We need a plug-in power supply for our rack servers. Two sit side by side in each server, and a technician has to be able to change one by hand, without tools, while the other carries the load. It gives 460 W at 12 V plus a 12 V standby output of 2.5 A, from 100 to 240 V mains through a standard C14 inlet at the front, with a status lamp beside it. Air comes in at the back end, inside the server's shield, at 5 to 50 °C, and has to leave at the front. We'll build about 200,000 a year.

The bay is fixed. The case is 86.4 wide, 38.5 high and 190.5 mm long. The bay's roof starts 30 mm behind the case front and runs 0.6 to 1.1 mm above the case; ahead of it you may go up to 43 mm high. At the back, a circuit-board edge 83.5 mm wide sticks out 11 mm, centred, underside 8 mm above the case's underside, with 64 contacts at 2.54 pitch (26 for +12 V, 26 return, 12 signals). A key in the roof needs a slot 5 wide and 10 long, 16 mm from the left side. The right wall has two catch windows 14 mm apart about a height of 19.2 mm, front edges 14 mm behind the case front, and they take catches that stand 2 to 3 mm out of the case.

Keep everything within 35 mm of the case front, and the mass under 1.1 kg. People will yank it and lean on it, so allow 100 N straight out or down. Releasing it should take no more than 25 N from a thumb. It must not come out with the cord plugged in, nor go in upside down, and the case must be earthed to the bay before the contacts touch. Safety wants 6.4 mm of creepage from mains to output and an earth path under 0.1 ohm.

**Design reasoning**

The bay fixes the box, so my freedom lies in how I fill it. First the loads. 460 W at 12 V is 38.3 A, or 1.5 A for each of the 26 supply contacts. I reckon on 57 W of loss at full load and 100 V. With standby that makes (460 + 30 + 57) / 100 = 5.5 A at the inlet, well inside a C14's 10 A. To carry 57 W away with a 15 °C rise, in air of 50 °C, I need 57 / (1.09 × 1005 × 15) = 3.5 litres a second. The mechanical load is 100 N at the grip.

**Sharing out the front**

I measure x from the left side, y back from the case front and z up from the underside. The fan, the inlet, a grip, a lamp and a release must share 86.4 mm.

A fan kept under the case top could be at most 36.5 mm tall. A 35 mm fan has 23% less face than a 40 mm one. The bay allows more height ahead of its roof, so I take a 40 x 40 x 20 mm fan and let it stand 2.6 mm above the cover. It gives 15 CFM free, 7.1 l/s, twice what I need before the case's resistance. A moulded isolator behind it slopes down to the cover and closes the gap, so that the fan draws through the case and not from above.

Between fan and inlet I can spare only about 10 mm, and the lamp's holder takes 7.6 of them, so an upright grip has no room there. The handle is therefore a flat loop across the fan at mid-height, 5.2 mm thick, which leaves most of the outlet free. It reaches 30.5 mm forward, and its opening of 37 x 23 mm takes two fingers.

The loop ends at x = 53.7. An inlet lying flat, with a flange 31 mm wide, would end at 84.7 at best and leave 1.7 mm for a release. On end, its 23 mm flange ends at 77.9 and leaves 8.5 mm. I set its panel 6.5 mm back, so that the flange stays behind the case front.

**One catch that also guards the cord**

A lever with a separate shutter over the inlet would do, but it needs a linkage. Instead I make the release swing across the inlet, so that the plug itself blocks it.

A spring leaf is riveted inside the right wall. Two teeth stand 2.2 mm out through slots, ramped behind and square in front. The leaf runs out through a window in the front panel and carries a thumb tab. At rest the tab's inner face is 11.5 mm from the inlet's axis, so a plug 23 mm thick just passes. The tab's middle must travel more than 5 mm before the teeth clear. Even a plug no thicker than the inlet's 16.3 mm recess stops it after 3.4 mm.

The leaf is 0.8 mm thick and 16.6 mm high. It is set about 2 mm outward in forming, so that it presses on the wall. The panel's window stops it after 4.7 mm, with the teeth about 1 mm under the wall's face. Taken as a cantilever from the front rivet, 46.5 mm to the window and 68.5 mm to the thumb, bending it 6.7 mm takes 6 × 141,700 × 6.7 / (46.5² × 159) = 17 N. The stress is 17 × 68.5 / 1.55 = 750 MPa across the rivet hole. Soft strip would stay bent, so I use 420 stainless, formed soft and then hardened to yield near 1,300 MPa.

A pull on the latched unit acts 3.2 mm outside the leaf and turns it toward the wall, so pulling doesn't free it. The narrowest part, 10 mm between the teeth, sees 100 × 3.2 / 1.07 = 300 MPa in bending.

**The shell**

Base, front panel and cover are 1 mm galvanised steel. The clinched board standoffs need that thickness. The shell weighs about 400 g, so 1.5 mm sheet would add 200 g and use up the mass allowance. Aluminium would be lighter, but it bends three times as far at the same thickness, and I don't need the saving.

All three come off progressive dies, which asks for one thickness, an inside radius of 0.8 mm and reliefs at the bends. Cover screws enter tapped collars with four threads. Screws and rivets in the top, sides and floor are countersunk, so that the case slides freely.

Two bronze clips arch 1.5 mm over the cover, 41 mm back. They touch the roof more than 12 mm before the unit is home. The board edge projects only 11 mm, so the case is earthed first.

**Board, heat and insulation**

The converter is a boost stage to about 390 V, above the peak of high mains, then a resonant half bridge. Half of 390 V through a 16:1 transformer gives 12.2 V. A separate flyback supplies standby.

Between the board and the film under the cover there are 27.3 mm. The 25 x 40 mm bulk capacitor cannot stand, so it lies in a bed of silicone. The heat sink is 26 mm high, an extrusion with seven fins along the air stream, carrying 19 W from five insulated devices. With 0.018 m² of fin and 30 W/m²K, that is 35 °C over the air. I considered clamping the devices to the case wall, but then they couldn't be soldered and fixed as one unit outside the case. At the output, a tinned copper bar stands on the board and shares the return current with the copper planes.

Mains parts lie ahead of y = 143, 12 V parts behind. A folded polycarbonate film lies under the mains side. On the left it stands off the wall as a duct, which takes the fan's and lamp's wires past the mains parts.

The rear grille has 14 squares of 9.9 mm, 1,370 mm² in all, so the air enters at 2.6 m/s. The floor's low rear lips let more in under the board.

**Moulded and bought parts**

The handle is glass-filled nylon, with ribbed pockets on both faces to keep its walls even. Tab and isolator are flame-retardant PC-ABS. At this volume all three earn injection moulds. Fan, inlet, lamp, connectors, magnetics, semiconductors and fasteners are bought.

**Putting it together**

Standoffs and earth stud are clinched into the base, and the front panel is riveted on. The tab is staked to the leaf, and the leaf riveted to the wall. Handle, earth lug, lamp and inlet follow; the inlet slides down into an open notch that the cover later closes. The film goes in, then the finished board. The base's top ledge overhangs the board, so it slides in from the rear, raised so that the leads and screw heads beneath it clear the standoffs, and drops onto them. The fan goes in with its isolator pegged on. The cover, with clips and film fitted, goes on with seven screws.

**Check against the brief**

- Case, board edge, key slot and catch positions: met as drawn; the teeth stand out 2.2 mm. The height ahead of the roof is 41.1 mm against 43.
- Reach in front: met, 30.5 mm against 35.
- Mass: met, 0.91 kg by calculation against 1.1.
- 100 N: straight out, the leaf holds, at 300 MPa against 1,300, and the handle's right screw pulls on the panel with 50 N, under a third of its pull below. Downward, each leg of the handle sees 50 × 16.5 / 13 = 64 MPa, and the base's lug, at its root, 50 × 29.6 / 11.8 = 125 MPa. DX51D has no guaranteed yield, so that isn't shown to hold: the base needs a grade with one well above that, such as S250GD. On the right the screw pulls on nylon and panel with 50 × 26.8 / 8.4 = 160 N; the panel's bending under both pulls is still to be worked out. The nylon sits in outlet air of up to 65 °C, where it is weaker, so this is to be tested warm; if the legs fail, their pockets must be shallower.
- Thumb force: 17 N against 25, by calculation; to be tested.
- Cord lock and keying: met by geometry. Tool-free change: open, as a right-hand neighbour's handle leaves the thumb only about 6 mm beside the tab, plus the gap between units. I must ask for that gap, and reshape tab or handle if it is too small.
- Earthing before contact: met, but at the tightest roof gap the clips reach about 560 MPa, close to yield for phosphor bronze. They may take a set, so repeated insertion is to be tested, and the arch lengthened if they do.
- Output power, standby and operation at 50 °C: to be tested. The mains and switching stages rest on sums so far, and the boards' circuits, contacts included, are still to be laid out. Changing one unit while the other carries the load also needs output isolation and load sharing, which aren't in the model yet.
- Creepage: the closest transformer pin rows across the barrier are 22.5 mm apart, but the 6.4 mm must be proved on the copper layout and in the transformers.
- Earth path: its own lug and stud; resistance to be tested.

The large grille squares screen poorly by themselves. I accept that for the air, because they open inside the server's shield. The fan's 38 mm opening faces out of it, so emissions there must be measured, and a mesh added if they are too high.

design.py (build123d, millimetres) builds the pieces and their assembly, and ends with product, the parts list, where each made piece names the folder of its shop programs. Its other words: bodies: what moves as one, the first standing still; joins: how the copies of a body hold; joints: a tree, each at 0 in the pose drawn; stops: copies that meet at the end of a range; cables: drawn only; order: each copy with the way it comes from, and how far; show: about six seconds of the product at work; part_of: the larger machine; in_place: wound, tied or threaded where it sits; limbs: a latch, tab or flap that bends as part of its piece; yearly: how many are made in a year; spec: the ratings, loads, sizes and flows of such a product; tools: tool points with their payload. Part 1 of 2:

FILE: design.py
"""460 W common-slot server power supply. x runs across the front, y from the fan face to the card edge."""
import math

from build123d import *


# Case, to the common slot's bay
W, L, H = 86.4, 190.5, 38.5
T, R = 1.0, 0.8  # sheet and inside radius; clinched standoffs need 1 mm, not 0.8
BEND = T + R
RELIEF = BEND + T  # from a flange's outer face to the end of its relief
STEP_X, STEP_Y = 54, 6.5  # the inlet face stands back from the fan face
MID = 19.2  # height of the handle, inlet and latch
LEDGE, LEDGE_FRONT, LEDGE_GAP = 9, 9.3, (39.5, 56)  # the right wall's top flange
LIP_H, LIP_GAP = 4.5, 14  # the floor's rear lips, which let air in under the board
SEAM, PLAY = 33.2, 0.3  # foot of the cover's front lip; gap between pressings
SKIRTS, SKIRT_H = ((RELIEF, 90), (100, L - RELIEF)), 9  # the cover's left flanges, with the die's carrier between them
TOP_SCREWS = [(W - 5, y) for y in (12.7, 99, 185)]
SIDE_SCREWS, SIDE_SCREW_Z = (45, 106, 167), 33.2
TAB_X, TAB_Y, TAB_W, TAB_L = 49.3, 5.6, 7.2, 10  # the panel's top and bottom tabs
WALL_RIVETS, WALL_RIVET_Y = (6.6, 31.4), 11.6
FLOOR_RIVETS = [(TAB_X, TAB_Y), (70, 12)]
RECESS_AT, RECESS, RECESS_H = (40.5, 117), (69, 95), 0.3  # seat of the rating label
KEY_X, KEY_W, KEY_MOUTH, KEY_L = 16, 5, 9, 10  # keying notch
VENT, VENT_PITCH, VENT_COUNT, VENT_Z, GRILLE_Z = 9.9, 11.5, (7, 2), 22.8, 10.6  # the common slot's two rows of squares, which open inside the server's shield
M3, COLLAR = 3, 1.1  # tapped collars of four threads under the cover screws
SCREW_SEAT, RIVET_SEAT = (5.6, 4.2), (3.3, 2.1)  # countersink and hole
STUD_AT, STUD_D, LOCK_T, TAG_T, TAG_BEND, TAG_RISE = (50.5, 18), 4, 0.9, 0.3, 6, 7  # earth stud and upright tag
HOOKS, HOOK_Y, HOOK_W, HOOK_L, HOOK_H = (9, 37), 26, 4, 6.5, 2.3  # lances in the floor that hold the lamp's wires

# Fan, on the 32 mm square of a 40 mm fan seat
FAN_X, FAN_Z, FAN, FAN_T, FAN_PITCH = 24.4, 21.1, 40, 20, 32
FAN_BORE, FAN_HUB, FAN_PILOT, FAN_STRUT, FAN_BLADES, FAN_LEAD_AT = 38, 23.5, 3.5, 2.5, 5, 9.5
FAN_OPENING, FAN_HOLE, EAR_IN, EAR_OUT, EAR_GAP = 38, 4.4, 10, 3.6, 12
FAN_SCREWS = [(FAN_X + i * FAN_PITCH / 2, FAN_Z + k * FAN_PITCH / 2) for i in (-1, 1) for k in (-1, 1)]
FAN_TOP = FAN_Z + FAN / 2
ISOLATOR_W, ISOLATOR_L, ISOLATOR_WALL, PEG_L = 40, 8, 1.5, 8

# Mains inlet, IEC 60320 C14 on end: recess 24.25 x 16.3, pins 2 x 4, 14 apart, earth 4 off and 3 longer
INLET_X, INLET_FACE, INLET_BODY, INLET_PROUD, INLET_DEEP, INLET_TAB = 66.4, (23, 31), (19.3, 27.2), 3.5, 16, 6
C14_RECESS, C14_DEEP, C14_PINS = (16.3, 24.25), 17, [(2, 7, 12), (2, -7, 12), (-2, 0, 15)]
LAMP_X, LAMP_Z, LAMP_HOLE = 48.2, 30.7, 5.1

# Handle
HANDLE_X, HANDLE_W, HANDLE_OUT, HANDLE_R, HANDLE_BAND, HANDLE_T = 27.6, 52.2, 30.5, 17, 7.5, 5.2
HANDLE_RIM, HANDLE_RIB, HANDLE_POCKET, HANDLE_PILOT, ROOT_L = 1.2, 1.2, 1.3, 2.5, 9.2
LUG_Y, LUG_H, LUG_PLAY, PAD_H, FOOT_L, FOOT_H = -4.6, 8.4, 0.2, 11.6, 3, 9.2
BOSS_X, BOSS_Z = 49.3, 18.4  # screw in the right root

# Latch
LEAF_T, LEAF_R, LEAF_H = 0.8, 1.2, 16.6  # formed soft, then hardened
LEAF_END, LEAF_ROOT, LEAF_JOG, LEAF_FRONT, LEAF_PRELOAD = 72, 47, 0.7, -4.2, 2
LEAF_X = W - T - LEAF_JOG - LEAF_T / 2
LEAF_RIVETS = [(53, MID + 2.5), (67.5, MID)]
LEAF_PIP_Y, LEAF_PIP_D = 29, 1.5  # bears on the wall and stops the return
TOOTH_Y, TOOTH_L, TOOTH_OUT, TOOTH_PITCH, TOOTH_RAMP, TOOTH_PLAY = 14, 8, 2.2, 14, 2.5, 0.5
WINDOW_X, WINDOW_H = 79.2, LEAF_H + 1
LATCH_TURN = round(math.degrees(math.atan((LEAF_X - LEAF_T / 2 - WINDOW_X) / (LEAF_ROOT - STEP_Y))), 1)
THUMB_Y, THUMB_L, THUMB_H, THUMB_T, THUMB_FLARE = -7, 17, 18.4, 3.8, 2.6
THUMB_X = INLET_X + (INLET_FACE[0] + THUMB_T) / 2
DIMPLE, DIMPLE_PITCH, DIMPLE_FIRST = 0.8, (1.5, 1.9), 5.6
TONGUE_W, TONGUE_L, TONGUE_PLAY = 13, 14, 0.3
STAKES, STAKE_D, STAKE_HEAD, STAKE_PLAY = (3.5, 10), 2.6, (4.8, 1.2), 0.25  # the tab's studs

# Earthing clips; the bay's roof begins behind the fan, 0.6 to 1.1 over the cover
CLIPS, CLIP_Y = (FAN_X - 8.8, FAN_X + 8.8), 41
CLIP_T, CLIP_W, CLIP_SLOPE, CLIP_CROWN, CLIP_R, CLIP_BRIDGE, CLIP_SLOT = 0.06, 4.4, 25, 4, 0.3, 8, 1.8
CLIP_BARB = 0.4

# Main board; its card edge is the common slot's: 83.5 wide, 11 out, 2 x 32 fingers at 2.54
BOARD_Z, BOARD_T, BOARD_W, BOARD_FRONT, CARD_EDGE = 8, 1.6, 83.5, 30.5, 11
FINGERS, PITCH = 32, 2.54
BOARD_TOP = BOARD_Z + BOARD_T
BOARD_NOTCH, BOARD_WAIST = (81, 76), (0.5, 152)  # clear the latch leaf and the liner
BOARD_SCREWS, STANDOFF_D = [(8.5, 47), (73.5, 66), (52.5, 101.5), (8, 179), (73.5, 179)], 4.2
BARRIER_Y = 143  # mains ahead of it, 12 V behind it
MAINS_PLUG, FAN_PLUG, LAMP_PLUG = (75.5, 51), (9, 169), (18.5, 169)
MAINS_PITCH, MAINS_BODY, LAMP_BODY = 7.92, (8.5, 11.8, 16.5), (6, 4.5, 8)  # JST VH and PH headers with their plugs on
FILM, LINER_R, LINER_Y, LINER_H = 0.25, 0.8, (30, 150), 28
DUCT_X, DUCT_Z, DUCT_TOP = 4.7, 20, 36  # the liner stands off the left wall as a duct for the fan's and the lamp's wires
TOP_LINER, TOP_LINER_Y = (68, 110), 104

# Heat sink and power parts
SINK_X, SINK_Y, SINK_L, SINK_W, SINK_SPINE, SINK_FOOT, SINK_SOLE = 35.5, 55, 70, 22, 4, 3.5, 10
FIN, FIN_PITCH, FINS = 1.0, 3.75, 7
SINK_H = SINK_FOOT + (FINS - 1) * FIN_PITCH
DEVICE_Z = SINK_FOOT + 4.5 * FIN_PITCH - FIN / 2
SINK_SCREWS = [(SINK_X - 6.5, y) for y in (88.5, 111.5)]
DEVICES = BRIDGE_Y, BOOST_Y, DIODE_Y, HIGH_Y, LOW_Y = 66.5, 84.5, 96, 107.5, 119
BRIDGE_T, TO220_TAB, LEAD_X = 3.5, 2.7, 3.8
BAR_T, BAR_L, BAR_H, BAR_LEG = 1.0, 30, 14, 1.6
BULK_D, BULK_L, BED, BED_T = 25, 40, (18, 20), 0.5  # the bulk capacitor and its bed of silicone
CARD_X, CARD_Y, CARD_L, CARD_H, CARD_ROW = 5.6, 70, 57, 24, 3  # it stands with its edge on the main board
HEADER_REACH = 2.8  # from the card's face to the pins in the main board


def corners(x, y):
    return [(x, -y), (-x, -y), (-x, y), (x, y)]


# Leads of each large part: diameter, places about the part's origin, and where the parts stand on the board
LEADS = {
    "Bridge rectifier": (1.2, [(LEAD_X, (i - 1.5) * 2 * PITCH) for i in range(4)], [(SINK_X, BRIDGE_Y)]),
    "MOSFET": (0.9, [(LEAD_X, -PITCH), (LEAD_X + 3.6, 0), (LEAD_X, PITCH)], [(SINK_X, y) for y in (BOOST_Y, HIGH_Y, LOW_Y)]),
    "Boost diode": (0.9, [(LEAD_X, -PITCH), (LEAD_X, PITCH)], [(SINK_X, DIODE_Y)]),
    "Filter choke": (1.0, corners(7.5, 3.5), [(49.5, 39), (25, 39)]),
    "Boost choke": (1.2, corners(7, 7.5), [(57, 65.5)]),
    "Bulk capacitor": (1.2, [(x, BULK_L / 2 + 3) for x in (5, -5)], [(68.5, 99.5)]),
    "Transformer": (1.7, [(-8, -14.5), (8, -14.5), *[(x + dx, 14.5) for x in (-10, 0, 10) for dx in (-1.75, 1.75)]], [(53, BARRIER_Y)]),
    "Standby transformer": (0.8, [*[(x, -11.25) for x in (-10, -5, 0, 5)], (0, 11.25), (5, 11.25)], [(24, BARRIER_Y + 0.5)]),
    "Return bar": (1.9, [(0, y + dy) for y in (-10.5, 10.5) for dy in (-2, 2)], [(29.5, 172.5)]),
    "Mains connector": (1.4, [(0, -MAINS_PITCH / 2), (0, MAINS_PITCH / 2)], [MAINS_PLUG]),
    "Lamp connector": (0.5, [(1, 0), (-1, 0)], [LAMP_PLUG]),
    "Card header": (0.7, [(0, i * PITCH) for i in (*range(7), 9, 10, *range(13, 20))], [(CARD_X + BOARD_T + HEADER_REACH, CARD_Y + 5)]),
}
LEAD_PLAY, LEAD_OUT = 0.3, 1.2
CARD_PINS = [(LEADS["Card header"][2][0][1] - CARD_Y + y, CARD_ROW) for _, y in LEADS["Card header"][1]]

UP = (Align.CENTER, Align.CENTER, Align.MIN)
DOWN = (Align.CENTER, Align.CENTER, Align.MAX)
ACROSS = {"x": (Plane.YZ, 1), "y": (Plane.XZ, -1), "z": (Plane.XY, 1)}


def prism(axis, start, end, points):
    """An outline across an axis, extruded from start to end."""
    plane, way = ACROSS[axis]
    with BuildPart() as part:
        with BuildSketch(plane.offset(way * start)):
            Polygon(*points, align=None)
        extrude(amount=end - start, dir=plane.z_dir * way)
    return part.part


def block(x0, x1, y0, y1, z0, z1):
    return prism("z", z0, z1, [(x0, y0), (x1, y0), (x1, y1), (x0, y1)])


def strip(axis, start, end, points, t=T, r=R):
    """Sheet bent along a middle line, with one inside radius or a list of them, extruded from start to end."""
    plane, way = ACROSS[axis]
    points = [Vector(p) for p in points]
    with BuildPart() as part:
        with BuildSketch(plane.offset(way * start)):
            with BuildLine():
                last = points[0]
                for corner, after, radius in zip(points[1:], points[2:], r if isinstance(r, list) else [r] * len(points)):
                    into, out = (corner - last).normalized(), (after - corner).normalized()
                    setback = (radius + t / 2) * math.tan(math.radians(into.get_angle(out)) / 2)
                    last = TangentArc(Line(last, corner - into * setback) @ 1, corner + out * setback, tangent=into) @ 1
                Line(last, points[-1])
            trace(line_width=t)
        extrude(amount=end - start, dir=plane.z_dir * way)
    return part.part


def facing(way, *points):
    return [Plane(p, z_dir=way).location for p in points]


# Where fasteners stand, on the face that they enter
COVER_TOP_SEATS = facing((0, 0, 1), (TAB_X, TAB_Y, H), *[(x, y, H) for x, y in TOP_SCREWS])
COVER_SIDE_SEATS = facing((-1, 0, 0), *[(0, y, SIDE_SCREW_Z) for y in SIDE_SCREWS])
LUG_SEAT = facing((-1, 0, 0), (0, LUG_Y, MID))
PANEL_SEATS = facing((1, 0, 0), *[(W, WALL_RIVET_Y, z) for z in WALL_RIVETS]) + facing((0, 0, -1), *[(x, y, 0) for x, y in FLOOR_RIVETS])
LEAF_SEATS = facing((1, 0, 0), *[(W, y, z) for y, z in LEAF_RIVETS])
UNDER = Pos(0, 0, -T)  # from a seat to the sheet beneath it
LEDGE_COLLARS = [seat * UNDER for seat in COVER_TOP_SEATS[1:]]
PANEL_COLLARS = [COVER_TOP_SEATS[0] * UNDER]
SKIRT_COLLARS = [seat * UNDER for seat in COVER_SIDE_SEATS]


def fan_opening():
    with BuildPart() as opening:
        with BuildSketch(Plane.XZ):
            with Locations((FAN_X, FAN_Z)):
                Circle(FAN_OPENING / 2)
            with Locations(*FAN_SCREWS):
                Circle(FAN_HOLE / 2)
        extrude(amount=-T)
    return opening.part


def make_base():
    m, ear, low, ledge = T / 2, FAN_X - EAR_IN, T + 0.2, H - T - RELIEF
    with BuildPart() as base:
        add(strip("y", 0, L, [(m, H), (m, m), (W - m, m), (W - m, H - T - m), (W - LEDGE, H - T - m)]))
        add(block(STEP_X, W, 0, STEP_Y, 0, H), mode=Mode.SUBTRACT)
        add(block(0, RELIEF, 0, RELIEF, 0, H), mode=Mode.SUBTRACT)
        # the ledge ends behind the cover's lip, and is left standing beside the latch's root
        for (y0, y1), (from_y, to_y) in (((0, LEDGE_FRONT), (STEP_Y, LEDGE_FRONT - 1.2)), (LEDGE_GAP, (LEDGE_GAP[0] + 1.5, LEDGE_GAP[1] - 1.5))):
            add(block(W - LEDGE, W, y0, y1, ledge, H), mode=Mode.SUBTRACT)
            add(block(W - T, W, from_y, to_y, ledge, H - T))
        add(block(W - LEDGE, W, L - BEND - 0.2, L, H - T - BEND - 0.2, H), mode=Mode.SUBTRACT)  # the grille comes down behind the ledge and its bend
        # two ears for the fan, and between them the lug for the handle
        ears = strip("z", 0, FAN_TOP, [(m, RELIEF), (m, m), (ear, m)])
        add(ears & prism("y", 0, RELIEF, [(0, RELIEF), (RELIEF, RELIEF), (RELIEF, low), (ear, low), (ear, MID - EAR_GAP / 2), (0, MID - EAR_GAP / 2)]))
        add(ears & prism("y", 0, RELIEF, [(0, MID + EAR_GAP / 2), (ear, MID + EAR_GAP / 2), (ear, FAN_TOP), (EAR_OUT, FAN_TOP), (EAR_OUT, H), (0, H)]))
        add(fan_opening(), mode=Mode.SUBTRACT)
        add(block(0, T, LUG_Y - LUG_H / 2, RELIEF, MID - LUG_H / 2, MID + LUG_H / 2))
        # rear lips
        add(block(RELIEF, W - RELIEF, L - RELIEF, L, 0, T), mode=Mode.SUBTRACT)
        for x0, x1 in ((RELIEF + 1.2, (W - LIP_GAP) / 2), ((W + LIP_GAP) / 2, W - RELIEF - 1.2)):
            add(strip("x", x0, x1, [(L - RELIEF, m), (L - m, m), (L - m, LIP_H)]))
        for x0, x1 in [(x - HOOK_W / 2, x + HOOK_W / 2) for x in HOOKS]:
            y0, y1 = HOOK_Y - HOOK_L / 2, HOOK_Y + HOOK_L / 2
            add(block(x0, x1, y0 - 0.6, y1, 0, T), mode=Mode.SUBTRACT)
            add(strip("x", x0, x1, [(y0 - T, m), (y0, m), (y0 + HOOK_H, m + HOOK_H), (y1 - 0.4 * HOOK_H, m + HOOK_H)]))
        # slots for the latch's teeth
        with BuildSketch(Plane.YZ.offset(W)):
            with Locations(*[(TOOTH_Y + TOOTH_L / 2, MID + side * TOOTH_PITCH / 2) for side in (-1, 1)]):
                RectangleRounded(TOOTH_L + 3 * TOOTH_PLAY, LEAF_T + 2 * TOOTH_PLAY, 0.4)
        extrude(amount=-T, mode=Mode.SUBTRACT)
        with Locations(*[(x, y, T) for x, y in BOARD_SCREWS]):
            Hole(STANDOFF_D / 2, T)
        with Locations((*STUD_AT, T)):
            Hole(STUD_D / 2, T)
        for places, (sink, hole) in ((COVER_SIDE_SEATS + LUG_SEAT, SCREW_SEAT), (PANEL_SEATS + LEAF_SEATS, RIVET_SEAT)):
            with Locations(*places):
                CounterSinkHole(hole / 2, sink / 2, T, 90)
        with Locations(*LEDGE_COLLARS):
            Cylinder((M3 + T) / 2, T + COLLAR, align=DOWN)
            Hole(M3 / 2, T + COLLAR)
    return base.part


def make_front_panel():
    m, low, top, inner = T / 2, T + 0.2, H - T, W - T
    ear, fan_side, foot = FAN_X + EAR_IN, FAN_X + FAN / 2 + 0.2, T + RELIEF
    neck = (fan_side + 1.1, STEP_X - BEND - 1.1)
    left, right, sill = INLET_X - INLET_BODY[0] / 2 - 0.15, INLET_X + INLET_BODY[0] / 2 + 0.15, MID - INLET_BODY[1] / 2 - 0.1
    outline = [(ear, low), (fan_side, low), (fan_side, foot), (STEP_X - BEND, foot), (STEP_X - BEND, low), (STEP_X + BEND, low), (STEP_X + BEND, foot),
               (inner, foot), (inner, MID - WINDOW_H / 2), (WINDOW_X, MID - WINDOW_H / 2), (WINDOW_X, MID + WINDOW_H / 2), (inner, MID + WINDOW_H / 2),
               (inner, SEAM - PLAY), (right, SEAM - PLAY), (right, sill), (left, sill), (left, SEAM + 1), (STEP_X + T, top - 0.2),
               (STEP_X - BEND, top - 0.2), (STEP_X - BEND, top - RELIEF), (fan_side, top - RELIEF), (fan_side, FAN_TOP), (ear, FAN_TOP)]
    with BuildPart() as panel:
        add(strip("z", 0, FAN_TOP, [(ear, m), (STEP_X - m, m), (STEP_X - m, STEP_Y + m), (inner - m, STEP_Y + m), (inner - m, STEP_Y + RELIEF)]))
        add(prism("y", 0, STEP_Y + RELIEF, outline), mode=Mode.INTERSECT)
        # tabs to the right wall, above and below the latch
        for z0, z1 in ((T + 1.5, MID - WINDOW_H / 2), (MID + WINDOW_H / 2, top - 2)):
            add(block(inner - T, inner, STEP_Y + RELIEF, WALL_RIVET_Y + 4, z0, z1))
        # tabs to the cover and the floor
        for root, z in ((top - RELIEF, top - m), (foot, T + m)):
            add(strip("x", *neck, [(m, root), (m, z), (TAB_L, z)]))
            add(block(TAB_X - TAB_W / 2, TAB_X + TAB_W / 2, RELIEF + 0.4, TAB_L, z - m, z + m))
        add(strip("x", STEP_X + BEND + 1.1, inner - BEND - 1.4, [(STEP_Y + m, foot), (STEP_Y + m, T + m), (FLOOR_RIVETS[1][1] + 4, T + m)]))
        add(fan_opening(), mode=Mode.SUBTRACT)
        for x, z, d in ((LAMP_X, LAMP_Z, LAMP_HOLE), (BOSS_X, BOSS_Z, 3.2)):
            with Locations(*facing((0, -1, 0), (x, 0, z))):
                Hole(d / 2, T)
        with Locations(*[seat * UNDER for seat in PANEL_SEATS]):
            Hole((RIVET_SEAT[1] + PLAY) / 2, T)
        with Locations(*PANEL_COLLARS):
            Cylinder((M3 + T) / 2, T + COLLAR, align=DOWN)
            Hole(M3 / 2, T + COLLAR)
    return panel.part


def make_cover():
    m, z, left, right = T / 2, H - T / 2, T + PLAY, W - T - PLAY
    fan0, fan1, fan_end = FAN_X - FAN / 2 - 0.4, FAN_X + FAN / 2 + 0.4, T + FAN_T + ISOLATOR_L + 0.5
    root, lip, rear = T + RELIEF, STEP_X + 1.6, L - RELIEF
    with BuildPart() as cover:
        add(prism("z", H - T, H, [(root, fan_end), (fan1, fan_end), (fan1, 1.5), (STEP_X, 1.5), (STEP_X, STEP_Y + RELIEF), (right, STEP_Y + RELIEF), (right, rear), (root, rear)]))
        add(block(left, root, SKIRTS[0][1] + 1.2, SKIRTS[1][0] - 1.2, H - T, H))
        for y0, y1 in SKIRTS:
            add(strip("y", y0, y1, [(fan0, z), (T + m, z), (T + m, H - SKIRT_H)]))
        # front lip, which traps the inlet
        add(strip("x", lip, right, [(STEP_Y + RELIEF, z), (STEP_Y + m, z), (STEP_Y + m, SEAM)]))
        add(prism("y", STEP_Y, STEP_Y + T, [(lip, SEAM), (lip + 1.8, SEAM), (lip, H - BEND)]), mode=Mode.SUBTRACT)
        # rear grille
        add(strip("x", root + 1.2, right, [(rear, z), (L - m, z), (L - m, GRILLE_Z)]))
        add(block(left, right, L - T, L, GRILLE_Z, H - RELIEF - 1))
        with BuildSketch(Plane.XZ.offset(-L)):
            with Locations((W / 2, VENT_Z)):
                with GridLocations(VENT_PITCH, VENT_PITCH, *VENT_COUNT):
                    RectangleRounded(VENT, VENT, 0.6)
        extrude(amount=T, mode=Mode.SUBTRACT)
        # keying notch, through the bend
        with BuildSketch(Plane.XY.offset(H)):
            with Locations((KEY_X, L)):
                SlotOverall(2 * KEY_L, KEY_W, rotation=90)
                Polygon((-KEY_MOUTH / 2, 0), (-KEY_MOUTH / 2, -RELIEF), (0, -RELIEF - KEY_MOUTH / 2), (KEY_MOUTH / 2, -RELIEF), (KEY_MOUTH / 2, 0), align=None)
        extrude(amount=-RELIEF - 0.4, mode=Mode.SUBTRACT)
        # sunk seat of the rating label
        for level, mode in ((H - T, Mode.ADD), (H, Mode.SUBTRACT)):
            with BuildSketch(Plane.XY.offset(level - RECESS_H)):
                with Locations(RECESS_AT):
                    RectangleRounded(*RECESS, 2)
            extrude(amount=RECESS_H, taper=-45, mode=mode)
        with BuildSketch(Plane.XY.offset(H)):
            with Locations(*[(x, CLIP_Y + side * (CLIP_BRIDGE + CLIP_SLOT) / 2) for x in CLIPS for side in (-1, 1)]):
                Rectangle(CLIP_W + 0.4, CLIP_SLOT)
        extrude(amount=-T, mode=Mode.SUBTRACT)
        with Locations(*COVER_TOP_SEATS):
            CounterSinkHole(SCREW_SEAT[1] / 2, SCREW_SEAT[0] / 2, T, 90)
        with Locations(*SKIRT_COLLARS):
            Cylinder((M3 + T) / 2, T + COLLAR, align=DOWN)
            Hole(M3 / 2, T + COLLAR)
    return cover.part

def make_latch_leaf():
    wall, m = W - T - LEAF_T / 2, LEAF_T / 2
    root, crest = TOOTH_PITCH / 2 - LEAF_T - LEAF_R, W + TOOTH_OUT
    with BuildPart() as leaf:
        add(strip("z", -LEAF_H / 2, LEAF_H / 2, [(wall, LEAF_END), (wall, LEAF_ROOT + 2), (LEAF_X, LEAF_ROOT - 1.5), (LEAF_X, LEAF_FRONT), (THUMB_X, LEAF_FRONT), (THUMB_X, THUMB_Y)], LEAF_T, LEAF_R))
        tip = THUMB_Y - TONGUE_L
        add(prism("x", THUMB_X - m, THUMB_X + m, [(THUMB_Y, -TONGUE_W / 2), (THUMB_Y, TONGUE_W / 2), (tip + 1.5, TONGUE_W / 2), (tip, TONGUE_W / 2 - 0.8), (tip, 0.8 - TONGUE_W / 2), (tip + 1.5, -TONGUE_W / 2)]))
        # two teeth: square in front, ramped behind
        for side in (-1, 1):
            add(block(LEAF_X - m, LEAF_X + m, TOOTH_Y - 1, TOOTH_Y + TOOTH_L + 1, *sorted((side * root, side * LEAF_H))), mode=Mode.SUBTRACT)
            z = side * TOOTH_PITCH / 2
            add(strip("y", TOOTH_Y, TOOTH_Y + TOOTH_L, [(LEAF_X, side * root), (LEAF_X, z), (crest, z)], LEAF_T, LEAF_R))
        add(prism("z", -LEAF_H, LEAF_H, [(crest, TOOTH_Y + 1.2), (crest, TOOTH_Y + TOOTH_L), (crest - TOOTH_RAMP, TOOTH_Y + TOOTH_L)]), mode=Mode.SUBTRACT)
        for x, mode in ((LEAF_X + m, Mode.ADD), (LEAF_X - m, Mode.SUBTRACT)):
            with Locations(*facing((1, 0, 0), (x, LEAF_PIP_Y, 0))):
                Cone(LEAF_PIP_D / 2 + LEAF_JOG, LEAF_PIP_D / 2, LEAF_JOG, align=UP, mode=mode)
        with Locations(*facing((1, 0, 0), *[(W - T, y, z - MID) for y, z in LEAF_RIVETS])):
            Hole(RIVET_SEAT[1] / 2, LEAF_T)
        with Locations(*facing((1, 0, 0), *[(THUMB_X + m, THUMB_Y - y, 0) for y in STAKES])):
            Hole((STAKE_D + STAKE_PLAY) / 2, LEAF_T)
    return leaf.part


def make_earthing_clip():
    """An arch over the bridge between two slots of the cover, with legs that snap under it. The cover's top is z = 0."""
    slope, edge, m = math.radians(CLIP_SLOPE), CLIP_BRIDGE / 2, CLIP_T / 2
    peak, shoulder = edge * math.tan(slope) + m / math.cos(slope), edge + 0.7
    leg = [(shoulder, peak - shoulder * math.tan(slope)), (edge - CLIP_BARB, -T - 0.48), (edge + 0.4, -T - 1.9)]
    return strip("x", -CLIP_W / 2, CLIP_W / 2, [*[(-y, z) for y, z in leg[::-1]], (0, peak), *leg], CLIP_T, [CLIP_R, CLIP_R, CLIP_CROWN, CLIP_R, CLIP_R])


def handle_band(inset):
    with BuildSketch() as band:
        with Locations((HANDLE_X, 0)):
            RectangleRounded(HANDLE_W - 2 * inset, 2 * (HANDLE_OUT - inset), HANDLE_R - inset)
            inset = HANDLE_BAND - inset
            RectangleRounded(HANDLE_W - 2 * inset, 2 * (HANDLE_OUT - inset), HANDLE_R - inset, mode=Mode.SUBTRACT)
        split(bisect_by=Plane.XZ)
    return band.sketch


def make_handle():
    """Parted at z = 0."""
    x0, x1, corner_y = HANDLE_X - HANDLE_W / 2, HANDLE_X + HANDLE_W / 2, HANDLE_R - HANDLE_OUT
    reach, middle = HANDLE_W / 2 - HANDLE_R, HANDLE_R - HANDLE_BAND / 2
    with BuildSketch() as pockets:
        add(handle_band(HANDLE_RIM))
        with Locations((x0, 0)):
            Rectangle(2 * HANDLE_R, 2 * (ROOT_L + HANDLE_RIM), mode=Mode.SUBTRACT)
        Rectangle(2 * W, 2 * HANDLE_RIM, mode=Mode.SUBTRACT)
        with Locations((HANDLE_X, corner_y - middle)):
            Rectangle(HANDLE_RIB, HANDLE_BAND, mode=Mode.SUBTRACT)
        for side in (-1, 1):
            with Locations((HANDLE_X + side * reach, corner_y)):
                with PolarLocations(middle, 3, 270, side * 90, endpoint=True):
                    Rectangle(HANDLE_BAND, HANDLE_RIB, mode=Mode.SUBTRACT)
    with BuildPart() as handle:
        extrude(handle_band(0), HANDLE_T / 2, both=True, taper=1)
        fillet(handle.edges().group_by(Axis.Z)[0] + handle.edges().group_by(Axis.Z)[-1], 0.6)
        for way in (1, -1):
            extrude(Pos(0, 0, way * HANDLE_T / 2) * pockets.sketch, HANDLE_POCKET, dir=(0, 0, -way), mode=Mode.SUBTRACT)
        # left: a pad round the wall's lug and a boss for its screw; right: a root for the other screw, and a foot on the panel
        root, top = (x1 - HANDLE_BAND + 0.2, x1 - 0.2), (HANDLE_T - HANDLE_POCKET) / 2
        for xa, xb, long, above, below in ((0.1, T + 2.6, ROOT_L, PAD_H / 2, PAD_H / 2), (T, x0 + HANDLE_BAND + 0.6, ROOT_L, 3.3, 3.3),
                                           (*root, ROOT_L + 1, top, MID - BOSS_Z + 3), (*root, FOOT_L, top, FOOT_H)):
            for way, amount in ((1, above), (-1, below)):
                with BuildSketch():
                    with Locations((xa, 0)):
                        Rectangle(xb - xa, long, align=(Align.MIN, Align.MAX))
                extrude(amount=amount, dir=(0, 0, way), taper=0.6)
        add(block(0, T, -ROOT_L, 0, -LUG_H / 2 - LUG_PLAY, LUG_H / 2 + LUG_PLAY), mode=Mode.SUBTRACT)  # its lips keep it from turning
        with Locations(*facing((-1, 0, 0), (T, LUG_Y, 0))):
            Hole(HANDLE_PILOT / 2, ROOT_L + 0.5)
        with Locations(*facing((0, 1, 0), (BOSS_X, 0, BOSS_Z - MID))):
            Hole(HANDLE_PILOT / 2, ROOT_L - 0.5)
    return handle.part


def make_thumb_tab(staked=True):
    """The mouth of its pocket is the origin; the thumb presses on +x."""
    m, edge, floor, (head, high) = THUMB_T / 2, 1.7, LEAF_T / 2, STAKE_HEAD
    with BuildPart() as flare:
        with BuildSketch(Plane.XZ):
            with BuildLine():
                side = THUMB_H / 2 - 0.4
                ThreePointArc((m - 1, -side), (m + THUMB_FLARE, 0), (m - 1, side))
                Line((m - 1, side), (m - 1, -side))
            make_face()
        extrude(amount=5)
        with Locations((m + 4, -5, 0)):
            Cylinder(4, THUMB_H, mode=Mode.SUBTRACT)
    with BuildPart() as tab:
        Box(THUMB_T, THUMB_L, THUMB_H, align=(Align.CENTER, Align.MAX, Align.CENTER))
        fillet(tab.edges().filter_by(lambda e: e.center().Y < -1), edge)
        add(flare.part)
        with BuildSketch(Plane.YZ.offset(m)):
            with Locations(*[(-DIMPLE_FIRST - i * DIMPLE_PITCH[0], (k - (7 - i % 2) / 2) * DIMPLE_PITCH[1]) for i in range(7) for k in range(8 - i % 2)]):
                Circle(DIMPLE / 2)
        extrude(amount=-0.35, mode=Mode.SUBTRACT)
        add(prism("z", -THUMB_H, THUMB_H, [(floor, 0), (floor + THUMB_L, -0.3), (floor, 1), (floor - THUMB_L, -0.3)]), mode=Mode.SUBTRACT)  # draft
        # pocket for the leaf's tongue, and two studs that are headed hot over it
        with BuildSketch(Plane.YZ.offset(floor)):
            RectangleRounded(2 * (TONGUE_L + TONGUE_PLAY), TONGUE_W + 2 * TONGUE_PLAY, 0.5)
        extrude(amount=-THUMB_T, taper=-1, mode=Mode.SUBTRACT)
        with Locations(*facing((-1, 0, 0), *[(floor, -y, 0) for y in STAKES])):
            Cylinder(STAKE_D / 2, LEAF_T + (0 if staked else high * (head / STAKE_D) ** 2), align=UP)
            if staked:
                with Locations((0, 0, LEAF_T)):
                    Cylinder(head / 2, high, align=UP)
    return tab.part


def make_fan_isolator():
    """A frame behind the fan, whose wedge closes the cover's cut-out and is shut in by it. The fan's inlet face is y = 0."""
    half, top, under = ISOLATOR_W / 2, FAN / 2, H - T - FAN_Z
    with BuildPart() as isolator:
        add(block(-half, half, 0, ISOLATOR_WALL, -top, under))
        with Locations(Rot(90, 0, 0)):
            Hole(FAN_BORE / 2, ISOLATOR_L)
        add(prism("x", -half, half, [(0, under), (ISOLATOR_L, under + 0.2), (ISOLATOR_L, under + T), (2.5, top - 0.05), (0, top)]))
        for side in (-1, 1):  # cheeks
            add(prism("z", -top + 1, under + 0.3, [(side * half, 0), (side * half, ISOLATOR_L / 2), (side * (half - 1.1), ISOLATOR_L / 2), (side * (half - 1.2), 0)]))
        add(prism("z", -top, top, [(-half, 0), (half, 0), (half - 0.15, ISOLATOR_L), (0.15 - half, ISOLATOR_L)]), mode=Mode.INTERSECT)  # draft
        with BuildSketch(Plane.XZ):  # two pegs in the fan's holes: one places it, the other only stops it turning
            for side, play in ((-1, 0.2), (1, 0.5)):
                with Locations((side * FAN_PITCH / 2, -side * FAN_PITCH / 2)):
                    Circle((FAN_PILOT - play) / 2)
        extrude(amount=PEG_L, taper=0.6)
    return isolator.part


def make_base_liner():
    """Film under the mains side and up both walls. Its duct keeps the low-voltage wires out of the mains side."""
    m = FILM / 2
    with BuildPart() as liner:
        add(strip("y", *LINER_Y, [(DUCT_X, DUCT_TOP), (DUCT_X, DUCT_Z), (T + m, DUCT_Z), (T + m, T + m), (W - T - m, T + m), (W - T - m, LINER_H)], FILM, LINER_R))
        add(block(BOARD_NOTCH[0], W, 0, BOARD_NOTCH[1], 0, H), mode=Mode.SUBTRACT)
        with Locations(*[(x, y, T + FILM) for x, y in BOARD_SCREWS]):
            Hole(STANDOFF_D / 2 + 0.4, FILM)
    return liner.part


def make_cover_liner():
    """Film that is stuck under the cover's sunk field. Its front end has no adhesive, and reaches on over the sink and the choke."""
    with BuildPart() as liner:
        with BuildSketch():
            RectangleRounded(*TOP_LINER, 2)
        extrude(amount=-FILM)
    return liner.part


def make_heat_sink():
    """Its mounting face is x = 0, and it stands on z = 0."""
    with BuildPart() as sink:
        with BuildSketch(Plane.XZ) as profile:
            Rectangle(SINK_SPINE, SINK_H, align=(Align.MAX, Align.MIN))
            Rectangle(SINK_SOLE, SINK_FOOT, align=(Align.MAX, Align.MIN))
            with Locations(*[(0, SINK_FOOT + i * FIN_PITCH) for i in range(FINS)]):
                Rectangle(SINK_W, FIN, align=(Align.MAX, Align.MAX))
            fillet(profile.vertices(), 0.45)
        extrude(amount=-SINK_L)
        with Locations(*facing((1, 0, 0), *[(0, y - SINK_Y, DEVICE_Z) for y in DEVICES])):
            Hole(M3 / 2, SINK_SPINE + 2)
        with Locations(*[(x - SINK_X, y - SINK_Y, 0) for x, y in SINK_SCREWS]):
            Hole(M3 / 2, SINK_FOOT)
    return sink.part


def make_return_bar():
    """Shares the 38 A return with the board's planes, and gives their heat to the air."""
    legs = [y for _, y in LEADS["Return bar"][1]]
    with BuildPart() as bar:
        with BuildSketch(Plane.YZ):
            RectangleRounded(BAR_L, BAR_H, 1, align=(Align.CENTER, Align.MIN))
            with Locations(*[(y, 0) for y in legs]):
                Rectangle(BAR_LEG, BOARD_T + LEAD_OUT, align=(Align.CENTER, Align.MAX))
        extrude(amount=BAR_T / 2, both=True)
    return bar.part


def board_outline():
    x0, x1, rear, (notch_x, notch_y) = (W - BOARD_W) / 2, (W + BOARD_W) / 2, L + CARD_EDGE, BOARD_NOTCH
    inset, waist = BOARD_WAIST
    return [(x0 + inset, BOARD_FRONT), (notch_x, BOARD_FRONT), (notch_x, notch_y), (x1 - inset, notch_y + 4), (x1 - inset, waist), (x1, waist + 2),
            (x1, rear - 1), (x1 - 1, rear), (x0 + 1, rear), (x0, rear - 1), (x0, waist + 2), (x0 + inset, waist)]


def make_main_board():
    with BuildPart() as board:
        add(prism("z", 0, BOARD_T, board_outline()))
        with Locations(*BOARD_SCREWS, *SINK_SCREWS):
            Hole(1.6, BOARD_T)
        for d, leads, places in LEADS.values():
            with Locations(*[(x + dx, y + dy) for x, y in places for dx, dy in leads]):
                Hole((d + LEAD_PLAY) / 2, BOARD_T)
    return board.part


def make_control_card():
    """The boost and half-bridge controllers, and the monitor of the mains side."""
    with BuildPart() as card:
        add(block(0, CARD_L, 0, CARD_H, 0, BOARD_T))
        with Locations(*CARD_PINS):
            Hole((LEADS["Card header"][0] + LEAD_PLAY) / 2, BOARD_T)
    return card.part


def leads(name, top):
    d, places, _ = LEADS[name]
    with BuildPart() as pins:
        with Locations(*[(x, y, -BOARD_T - LEAD_OUT) for x, y in places]):
            Cylinder(d / 2, top + BOARD_T + LEAD_OUT, align=UP)
    return pins.part


def make_device(name):
    """A fully moulded TO-220 or a GBU bridge, with its back on x = 0 and its leads formed forward."""
    wide, thick, tab, high = (22.3, BRIDGE_T, BRIDGE_T, 18.5) if name == "Bridge rectifier" else (10.2, 4.7, TO220_TAB, 15.9)
    top, (d, places, _) = DEVICE_Z + 3.4, LEADS[name]
    with BuildPart() as device:
        add(block(0, thick, -wide / 2, wide / 2, top - high, top - 6.6))
        add(block(0, tab, -wide / 2, wide / 2, top - high, top))
        add(leads(name, 2.5))
        for x, y in places:
            add(prism("y", y - 0.7, y + 0.7, [(2, top - high), (2, 2), (x + 0.7, 2), (x + 0.7, 2.6), (2.6, 2.6), (2.6, top - high)]))
        with Locations(*facing((1, 0, 0), (0, 0, DEVICE_Z))):
            Hole(1.6, thick)
    return device.part


def make_choke(name, d, wide, base):
    """A wound ring on edge, on an insulating plate."""
    with BuildPart() as choke:
        with Locations(Location((0, 0, d / 2 + 0.5), (90, 0, 0))):
            Cylinder(d / 2, wide)
            Hole(d / 6, wide)
        fillet(choke.edges().filter_by(GeomType.CIRCLE), d / 7)
        Box(*base, 1, align=UP)
        add(leads(name, 0.5))
    return choke.part


def make_bulk_capacitor():
    d, long, axis = BULK_D, BULK_L, BULK_D / 2 + BED_T
    with BuildPart() as capacitor:
        with Locations(Location((0, 0, axis), (90, 0, 0))):
            Cylinder(d / 2, long)
        fillet(capacitor.edges().filter_by(GeomType.CIRCLE), 1)
        add(leads("Bulk capacitor", axis))
        for x, y in LEADS["Bulk capacitor"][1]:
            add(block(x - 0.7, x + 0.7, long / 2, y + 0.7, axis - 0.6, axis + 0.6))
    return capacitor.part


def make_silicone_bed():
    """It carries the capacitor's free end."""
    with BuildPart() as bed:
        with Locations((0, -BULK_L / 4, 0)):
            Box(*BED, BULK_D / 6, align=UP)
        with Locations(Location((0, 0, BULK_D / 2 + BED_T), (90, 0, 0))):
            Cylinder(BULK_D / 2, BULK_L, mode=Mode.SUBTRACT)
    return bed.part


def make_transformer(name, wide, deep, core, high):
    """A ferrite core round a taped winding, on a bobbin with two rows of pins."""
    with BuildPart() as transformer:
        Box(wide - 2, deep, 2.5, align=UP)
        with Locations((0, 0, 2.5)):
            Box(wide, core, high - 2.5, align=UP)
        with Locations((0, 0, 5)):
            Cylinder(deep / 2 - 2, high - 8, align=UP)
        add(leads(name, 1))
    return transformer.part


def make_connector(name, body):
    """A header with its crimped plug on, drawn as one."""
    with BuildPart() as connector:
        Box(*body, align=UP)
        add(leads(name, 1))
    return connector.part


def make_card_header():
    d, places, _ = LEADS["Card header"]
    with BuildPart() as header:
        add(block(-HEADER_REACH, PITCH / 2, -PITCH / 2, places[-1][1] + PITCH / 2, 0, CARD_ROW + PITCH / 2))
        add(leads("Card header", 1))
        with Locations(*facing((-1, 0, 0), *[(-HEADER_REACH, y, CARD_ROW) for _, y in places])):
            Cylinder(d / 2, BOARD_T + LEAD_OUT, align=UP)
    return header.part


def make_fan_frame():
    """Its outlet face, with the struts, is z = 0."""
    with BuildPart() as frame:
        with BuildSketch():
            RectangleRounded(FAN, FAN, 2.5)
            Circle(FAN_BORE / 2, mode=Mode.SUBTRACT)
            with GridLocations(FAN_PITCH, FAN_PITCH, 2, 2):
                Circle(FAN_PILOT / 2, mode=Mode.SUBTRACT)
        extrude(amount=FAN_T)
        with BuildSketch():
            Circle(FAN_HUB / 2)
            for k in range(4):
                with Locations(Rot(0, 0, 90 * k) * Pos(-11, -FAN_LEAD_AT)):
                    Rectangle(14, 1.6 if k else 3.6)
        extrude(amount=FAN_STRUT)
        add(block(-FAN / 2, -6, -FAN_LEAD_AT - 1.1, -FAN_LEAD_AT + 1.1, 0, 1.1), mode=Mode.SUBTRACT)  # channel of the leads
        with PolarLocations(FAN / 2, 4):  # sunk sides between the flanges
            with Locations((0, 0, FAN_T / 2)):
                Box(0.6, FAN - 10, FAN_T - 5, mode=Mode.SUBTRACT)
    return frame.part


def make_fan_rotor():
    low, high, tip = FAN_STRUT + 0.4, FAN_T - 0.5, FAN_BORE / 2 - 0.6
    with BuildPart() as blade:
        for r, lean in ((FAN_HUB / 2 - 3, 58), (tip + 2, 36)):
            c, s = math.cos(math.radians(lean)), math.sin(math.radians(lean))
            half = (high - low - 1.6) / s / 2
            with BuildSketch(Plane((r, 0, (low + high) / 2), (0, c, s), (1, 0, 0))):
                with BuildLine():
                    ThreePointArc((-half, 0), (0, half * 0.14 + 0.8), (half, 0))
                    ThreePointArc((half, 0), (0, half * 0.14), (-half, 0))
                make_face()
        loft()
        with Locations((0, 0, low)):
            Cylinder(tip, high - low, align=UP, mode=Mode.INTERSECT)
    with BuildPart() as rotor:
        with Locations((0, 0, low)):
            Cylinder(FAN_HUB / 2 - 0.5, high - low, align=UP)
        fillet(rotor.edges().group_by(Axis.Z)[-1], 1)
        with PolarLocations(0, FAN_BLADES):
            add(blade.part)
    return rotor.part


def make_fan_leads():
    with BuildPart() as wires:
        with BuildSketch(Plane.YZ.offset(-6)):
            with Locations((-FAN_LEAD_AT, 0.6)):
                SlotOverall(2.1, 1)
        extrude(amount=6 - FAN / 2)
    return wires.part


def make_inlet():
    """The back of its flange is y = 0; a groove behind the flange slides down into the panel."""
    (w, h), floor = C14_RECESS, C14_DEEP - INLET_PROUD
    with BuildPart() as inlet:
        with BuildSketch(Plane.XZ):
            RectangleRounded(*INLET_FACE, 1.5)
        extrude(amount=INLET_PROUD)
        fillet(inlet.edges().group_by(Axis.Y)[0], 0.6)
        with BuildSketch(Plane.XZ):
            Rectangle(*INLET_BODY)
        extrude(amount=-INLET_DEEP)
        with BuildSketch(Plane.XZ.offset(-T - 0.1)):
            Rectangle(INLET_BODY[0] + 2.6, INLET_BODY[1] - 2)
        extrude(amount=-1.5)
        with BuildSketch(Plane.XZ.offset(INLET_PROUD)) as recess:
            Rectangle(w, h)
            chamfer(recess.vertices().group_by(Axis.X)[0], 4.8)
            fillet(recess.vertices().group_by(Axis.X)[-1], 2)
        extrude(amount=-C14_DEEP, mode=Mode.SUBTRACT)
    return inlet.part


def make_inlet_pins():
    """Neutral, live and earth, with their solder tabs."""
    floor = C14_DEEP - INLET_PROUD
    with BuildPart() as pins:
        for x, z, long in C14_PINS:
            add(prism("x", x - 2, x + 2, [(floor, z - 1), (floor, z + 1), (floor - long + 1.5, z + 1), (floor - long, z + 0.4), (floor - long, z - 0.4), (floor - long + 1.5, z - 1)]))
            add(block(x - 2, x + 2, floor, INLET_DEEP + INLET_TAB, z - 0.4, z + 0.4))
    return pins.part


def make_inlet_body():
    return make_inlet() - make_inlet_pins()


def make_lamp_holder():
    """The panel's face is z = 0."""
    with BuildPart() as holder:
        with BuildSketch(Plane.XZ):
            r = LAMP_HOLE / 2 - 0.05
            Polygon((1.6, -5), (r - 0.3, -5), (r + 0.35, -T - 0.05), (r, -T - 0.05), (r, 0), (3.8, 0), (3.8, 0.9), (3.2, 1.4), (1.6, 1.4), align=None)
        revolve(axis=Axis.Z)
    return holder.part


def make_status_lamp():
    with BuildPart() as lamp:
        with Locations((0, 0, 1.4)):
            Cylinder(2.6, 3, align=UP)
            fillet(lamp.edges().sort_by(Axis.Z)[-1], 2.4)
            Cylinder(1.6, 6.4, align=DOWN)
        with Locations((-1, 0, -5), (1, 0, -5)):
            Box(0.5, 0.5, 4, align=DOWN)
    return lamp.part


def make_screw(d, long, head, high, sunk=False):
    """A cross-recessed screw: pan head, or undercut countersunk head that is flush with z = 0."""
    with BuildPart() as screw:
        if sunk:
            Cone(head / 2 - high, head / 2, high, align=DOWN)
        else:
            Cylinder(head / 2, high, align=UP)
            fillet(screw.edges().sort_by(Axis.Z)[-1], high / 2)
        Cylinder(d / 2, long, align=DOWN)
        chamfer(screw.edges().sort_by(Axis.Z)[0], 0.35)
        for turn in (0, 90):
            with BuildSketch(Plane.XZ.rotated((0, 0, turn))):
                top = 0 if sunk else high
                Polygon((-0.3 * head, top), (-0.4, top - 1.6), (0.4, top - 1.6), (0.3 * head, top), align=None)
            extrude(amount=d / 8, both=True, mode=Mode.SUBTRACT)
    return screw.part


def make_rivet(grip):
    """A countersunk tubular rivet as set, flush with z = 0."""
    head, r, bore = RIVET_SEAT[0] / 2, 1, 0.7
    with BuildPart() as rivet:
        with BuildSketch(Plane.XZ):
            Polygon((bore + 0.4, 0), (head, 0), (r, r - head), (r, -grip), (r + 0.7, -grip), (r + 0.6, -grip - 0.4), (bore, -grip - 0.4), (bore, -0.4), align=None)
        revolve(axis=Axis.Z)
    return rivet.part


def make_tube(d, bore, high):
    with BuildPart() as tube:
        Cylinder(d / 2, high, align=UP)
        if bore:
            Hole(bore / 2, high)
    return tube.part


def make_earth_nut():
    with BuildPart() as nut:
        with BuildSketch():
            RegularPolygon(3.5, 6, major_radius=False)
            Circle(STUD_D / 2, mode=Mode.SUBTRACT)
        extrude(amount=3.2)
    return nut.part


def make_earth_tag():
    with BuildPart() as tag:
        Cylinder(3.5, TAG_T, align=UP)
        add(strip("x", -1.75, 1.75, [(0, TAG_T / 2), (TAG_BEND, TAG_T / 2), (TAG_BEND, TAG_RISE)], TAG_T, TAG_T))
        Hole(2.15, TAG_T)
    return tag.part


def on_board(name):
    return [Pos(x, y, BOARD_TOP) for x, y in LEADS[name][2]]


FAN_AT = Location((FAN_X, T, FAN_Z), (-90, 0, 0))

LAMP_AT = Location((LAMP_X, 0, LAMP_Z), (90, 0, 0))
DEVICE_SEATS = facing((1, 0, 0), *[(SINK_X + (BRIDGE_T if y == BRIDGE_Y else TO220_TAB), y, BOARD_TOP + DEVICE_Z) for y in DEVICES])
SINK_SEATS = facing((0, 0, -1), *[(x, y, BOARD_Z) for x, y in SINK_SCREWS])
BOARD_SEATS = [Pos(x, y, BOARD_TOP) for x, y in BOARD_SCREWS]

if __name__ == "__main__":
    clip, mosfet, filter_choke = make_earthing_clip(), make_device("MOSFET"), make_choke("Filter choke", 22, 14, (19, 12))
    cover_screw, fan_screw = make_screw(M3, 4, 5.6, 0.9, sunk=True), make_screw(4, 10, 7, 2.7)
    board_screw, device_screw = (make_screw(M3, long, 5.6, 2.4) for long in (6, 8))
    panel_rivet, leaf_rivet, standoff = make_rivet(2 * T), make_rivet(T + LEAF_T), make_tube(STANDOFF_D, M3, BOARD_Z)
    assembly = Compound(children=[
        Location() * make_base(),  # Base-1
        Location() * make_front_panel(),  # Front panel-1
        Location() * make_cover(),  # Cover-1
        Pos(0, 0, MID) * make_latch_leaf(),  # Latch leaf-1
        Pos(THUMB_X, THUMB_Y, MID) * make_thumb_tab(),  # Thumb tab-1
        Pos(0, 0, MID) * make_handle(),  # Handle-1
        *[Pos(x, CLIP_Y, H) * clip for x in CLIPS],  # Earthing clip
        Pos(FAN_X, T + FAN_T, FAN_Z) * make_fan_isolator(),  # Fan isolator-1
        Location() * make_base_liner(),  # Base liner-1
        Pos(RECESS_AT[0], TOP_LINER_Y, H - T - RECESS_H) * make_cover_liner(),  # Cover liner-1
        Pos(0, 0, BOARD_Z) * make_main_board(),  # Main board-1
        Plane.YZ.location * Pos(CARD_Y, BOARD_TOP, CARD_X) * make_control_card(),  # Control card-1
        Pos(SINK_X, SINK_Y, BOARD_TOP) * make_heat_sink(),  # Heat sink-1
        on_board("Return bar")[0] * make_return_bar(),  # Return bar-1
        on_board("Card header")[0] * make_card_header(),  # Card header-1
        on_board("Mains connector")[0] * make_connector("Mains connector", MAINS_BODY),  # Mains connector-1
        on_board("Lamp connector")[0] * make_connector("Lamp connector", LAMP_BODY),  # Lamp connector-1
        on_board("Bridge rectifier")[0] * make_device("Bridge rectifier"),  # Bridge rectifier-1
        on_board("Boost diode")[0] * make_device("Boost diode"),  # Boost diode-1
        *[place * mosfet for place in on_board("MOSFET")],  # MOSFET
        *[place * filter_choke for place in on_board("Filter choke")],  # Filter choke
        on_board("Boost choke")[0] * make_choke("Boost choke", 25.5, 20, (19, 20)),  # Boost choke-1
        on_board("Bulk capacitor")[0] * make_bulk_capacitor(),  # Bulk capacitor-1
        on_board("Bulk capacitor")[0] * make_silicone_bed(),  # Silicone bed-1
        on_board("Transformer")[0] * make_transformer("Transformer", 32, 33, 22, 23),  # Transformer-1
        on_board("Standby transformer")[0] * make_transformer("Standby transformer", 25, 26, 24, 12.5),  # Standby transformer-1
        FAN_AT * make_fan_frame(),  # Fan frame-1
        FAN_AT * make_fan_rotor(),  # Fan rotor-1
        FAN_AT * make_fan_leads(),  # Fan leads-1
        Pos(INLET_X, STEP_Y, MID) * make_inlet_body(),  # Mains inlet-1
        Pos(INLET_X, STEP_Y, MID) * make_inlet_pins(),  # Inlet pins-1
        LAMP_AT * make_lamp_holder(),  # Lamp holder-1
        LAMP_AT * make_status_lamp(),  # Status LED-1
        *[seat * cover_screw for seat in COVER_TOP_SEATS + COVER_SIDE_SEATS],  # Cover screw
        *[seat * fan_screw for seat in facing((0, -1, 0), *[(x, 0, z) for x, z in FAN_SCREWS])],  # Fan screw
        LUG_SEAT[0] * make_screw(M3, 10, 5.6, 0.9, sunk=True),  # Handle side screw-1
        facing((0, 1, 0), (BOSS_X, T, BOSS_Z))[0] * make_screw(M3, 8, 5.6, 2.2),  # Handle root screw-1
        *[seat * board_screw for seat in BOARD_SEATS + SINK_SEATS],  # Screw
        *[seat * device_screw for seat in DEVICE_SEATS],  # Device screw
        *[seat * panel_rivet for seat in PANEL_SEATS],  # Panel rivet
        *[seat * leaf_rivet for seat in LEAF_SEATS],  # Leaf rivet
        *[Pos(x, y, 0) * standoff for x, y in BOARD_SCREWS],  # Standoff
        Pos(*STUD_AT, 0) * make_tube(STUD_D, 0, 8),  # Earth stud-1
        Pos(*STUD_AT, T) * make_earth_tag(),  # Earth tag-1
        Pos(*STUD_AT, T + TAG_T) * make_tube(7.6, 4.1, LOCK_T),  # Lock washer-1
        Pos(*STUD_AT, T + TAG_T + LOCK_T) * make_earth_nut(),  # Earth nut-1
    ])


def copies(name, first, last):
    return [f"{name}-{i}" for i in range(first, last + 1)]


def made(name, material, finish, **more):
    return {name: {"folder": name.lower().replace(" ", "_"), "material": material, "finish": finish, **more}}


def bought(name, what, material, finish, grams, **more):
    return {name: {"bought": what, "material": material, "finish": finish, "grams": grams, **more}}


def thread(d, pitch, start, end):
    return [{"male": True, "d": d, "pitch": pitch, "from": [0, 0, -start], "to": [0, 0, -end]}]


def put(names, way, travel):
    return {"put": [names] if isinstance(names, str) else names, "from": way, "travel": travel}


def wire(d, finish, *through):
    return {"d": d, "finish": finish, "through": [["case", point, way] for point, way in through]}


STEEL = "galvanised steel DX51D"
FAN_UNIT = "axial fan 40 x 40 x 20, four wires, 12 V 2.8 W 15 CFM 200 Pa"
INLET_UNIT = "IEC 60320 appliance inlet C14, 10 A 250 V, slide-in, 1 mm panel"
LAMP_UNIT = "green LED indicator 5 mm, 2 V 10 mA, in a snap-in holder"
ABOVE, BELOW, FRONT, REAR, LEFT, RIGHT = [0, 0, 1], [0, 0, -1], [0, -1, 0], [0, 1, 0], [-1, 0, 0], [1, 0, 0]
TAB_END = STEP_Y + INLET_DEEP + INLET_TAB
NEUTRAL, LIVE, EARTH = ([INLET_X + x, TAB_END, MID + z] for x, z, _ in C14_PINS)
ON_SINK = ["Bridge rectifier-1", "MOSFET-1", "Boost diode-1", "MOSFET-2", "MOSFET-3"]
ON_BOARD = ["Filter choke-1", "Filter choke-2", "Boost choke-1", "Bulk capacitor-1", "Transformer-1", "Standby transformer-1", "Return bar-1", "Mains connector-1", "Lamp connector-1"]
LIVE_PLUG, NEUTRAL_PLUG = ([MAINS_PLUG[0], MAINS_PLUG[1] + y, BOARD_TOP + MAINS_BODY[2]] for _, y in LEADS["Mains connector"][1])
IN_DUCT, UP_DUCT = (T + DUCT_X) / 2, DUCT_Z + 0.8

product = {
    "name": "460 W common-slot server power supply",
    "yearly": 200000,
    "part_of": "rack server",
    "pieces": {
        **made("Base", STEEL, "zinc steel"),
        **made("Front panel", STEEL, "zinc steel"),
        **made("Cover", STEEL, "zinc steel"),
        **made("Latch leaf", "stainless steel 420", "stainless steel"),
        **made("Thumb tab", "PC-ABS V0", "#8e2742 plastic", set=True),
        **made("Handle", "PA6-GF30 V0", "black plastic"),
        **made("Earthing clip", "phosphor bronze", "phosphor bronze", flexible=True),
        **made("Fan isolator", "PC-ABS V0", "black plastic"),
        **made("Base liner", "PC V0", "black plastic", flexible=True),
        **made("Cover liner", "PC V0", "black plastic", flexible=True),
        **made("Main board", "FR4", "green plastic"),
        **made("Control card", "FR4", "green plastic"),
        **made("Heat sink", "aluminium 6063-T6", "aluminium"),
        **made("Return bar", "copper", "tin"),
        **bought("Card header", "right-angle pin header 1 x 20 at 2.54, 16 pins fitted", "PBT and brass", "black plastic", 2),
        **bought("Mains connector", "JST VH header B2P3-VH with locking crimp plug, 10 A 250 V", "PA6 V0 and brass", "white plastic", 2),
        **bought("Lamp connector", "JST PH header B2B-PH with crimp plug", "PA6 V0 and brass", "white plastic", 0.3),
        # losses are those at 100 V and full load; the MOSFETs' is the mean of the boost switch's 6 W and the half bridge's 1.5 W each
        **bought("Bridge rectifier", "bridge rectifier GBU8K, 800 V 8 A, loss 8 W", "epoxy and copper", "black plastic", 4),
        **bought("Boost diode", "silicon carbide diode, TO-220F, 600 V 6 A, loss 2 W", "epoxy and copper", "black plastic", 2),
        **bought("MOSFET", "MOSFET, TO-220F, 600 V 0.125 ohm, loss 3 W", "epoxy and copper", "black plastic", 2),
        **bought("Filter choke", "common-mode choke 2 x 2.2 mH 6 A, 2 x 14 turns of 0.9 on a ring 18 x 10 x 10 of permeability 10000", "ferrite and copper", "copper", 15),
        **bought("Boost choke", "boost choke 330 uH, 200 uH at 10.5 A peak, 62 turns of 0.9 on two High Flux rings 23 x 14 x 7.6, taped", "nickel-iron powder and copper", "copper", 50),
        **bought("Bulk capacitor", "electrolytic capacitor 330 uF 450 V, 25 x 40, 105 C", "aluminium", "#4a2c22 plastic", 36),
        **bought("Silicone bed", "neutral-cure silicone adhesive, V0", "silicone", "white rubber", 0.8),
        **bought("Transformer", "resonant transformer PQ32, 16:1:1, leakage 16 uH, magnetising 130 uH, reinforced insulation", "ferrite and copper", "#d9b428 plastic", 85),
        **bought("Standby transformer", "flyback transformer EFD25, 132 kHz, 12.5 V 3.3 A and 14 V auxiliary, reinforced insulation", "ferrite and copper", "#d9b428 plastic", 24),
        **bought("Fan frame", FAN_UNIT, "PBT-GF30 V0", "black plastic", 22),
        **bought("Fan rotor", FAN_UNIT, "PBT-GF30 V0", "black plastic", 13),
        **bought("Fan leads", FAN_UNIT, "copper wire in PVC", "#8a1c24 plastic", 0.2),
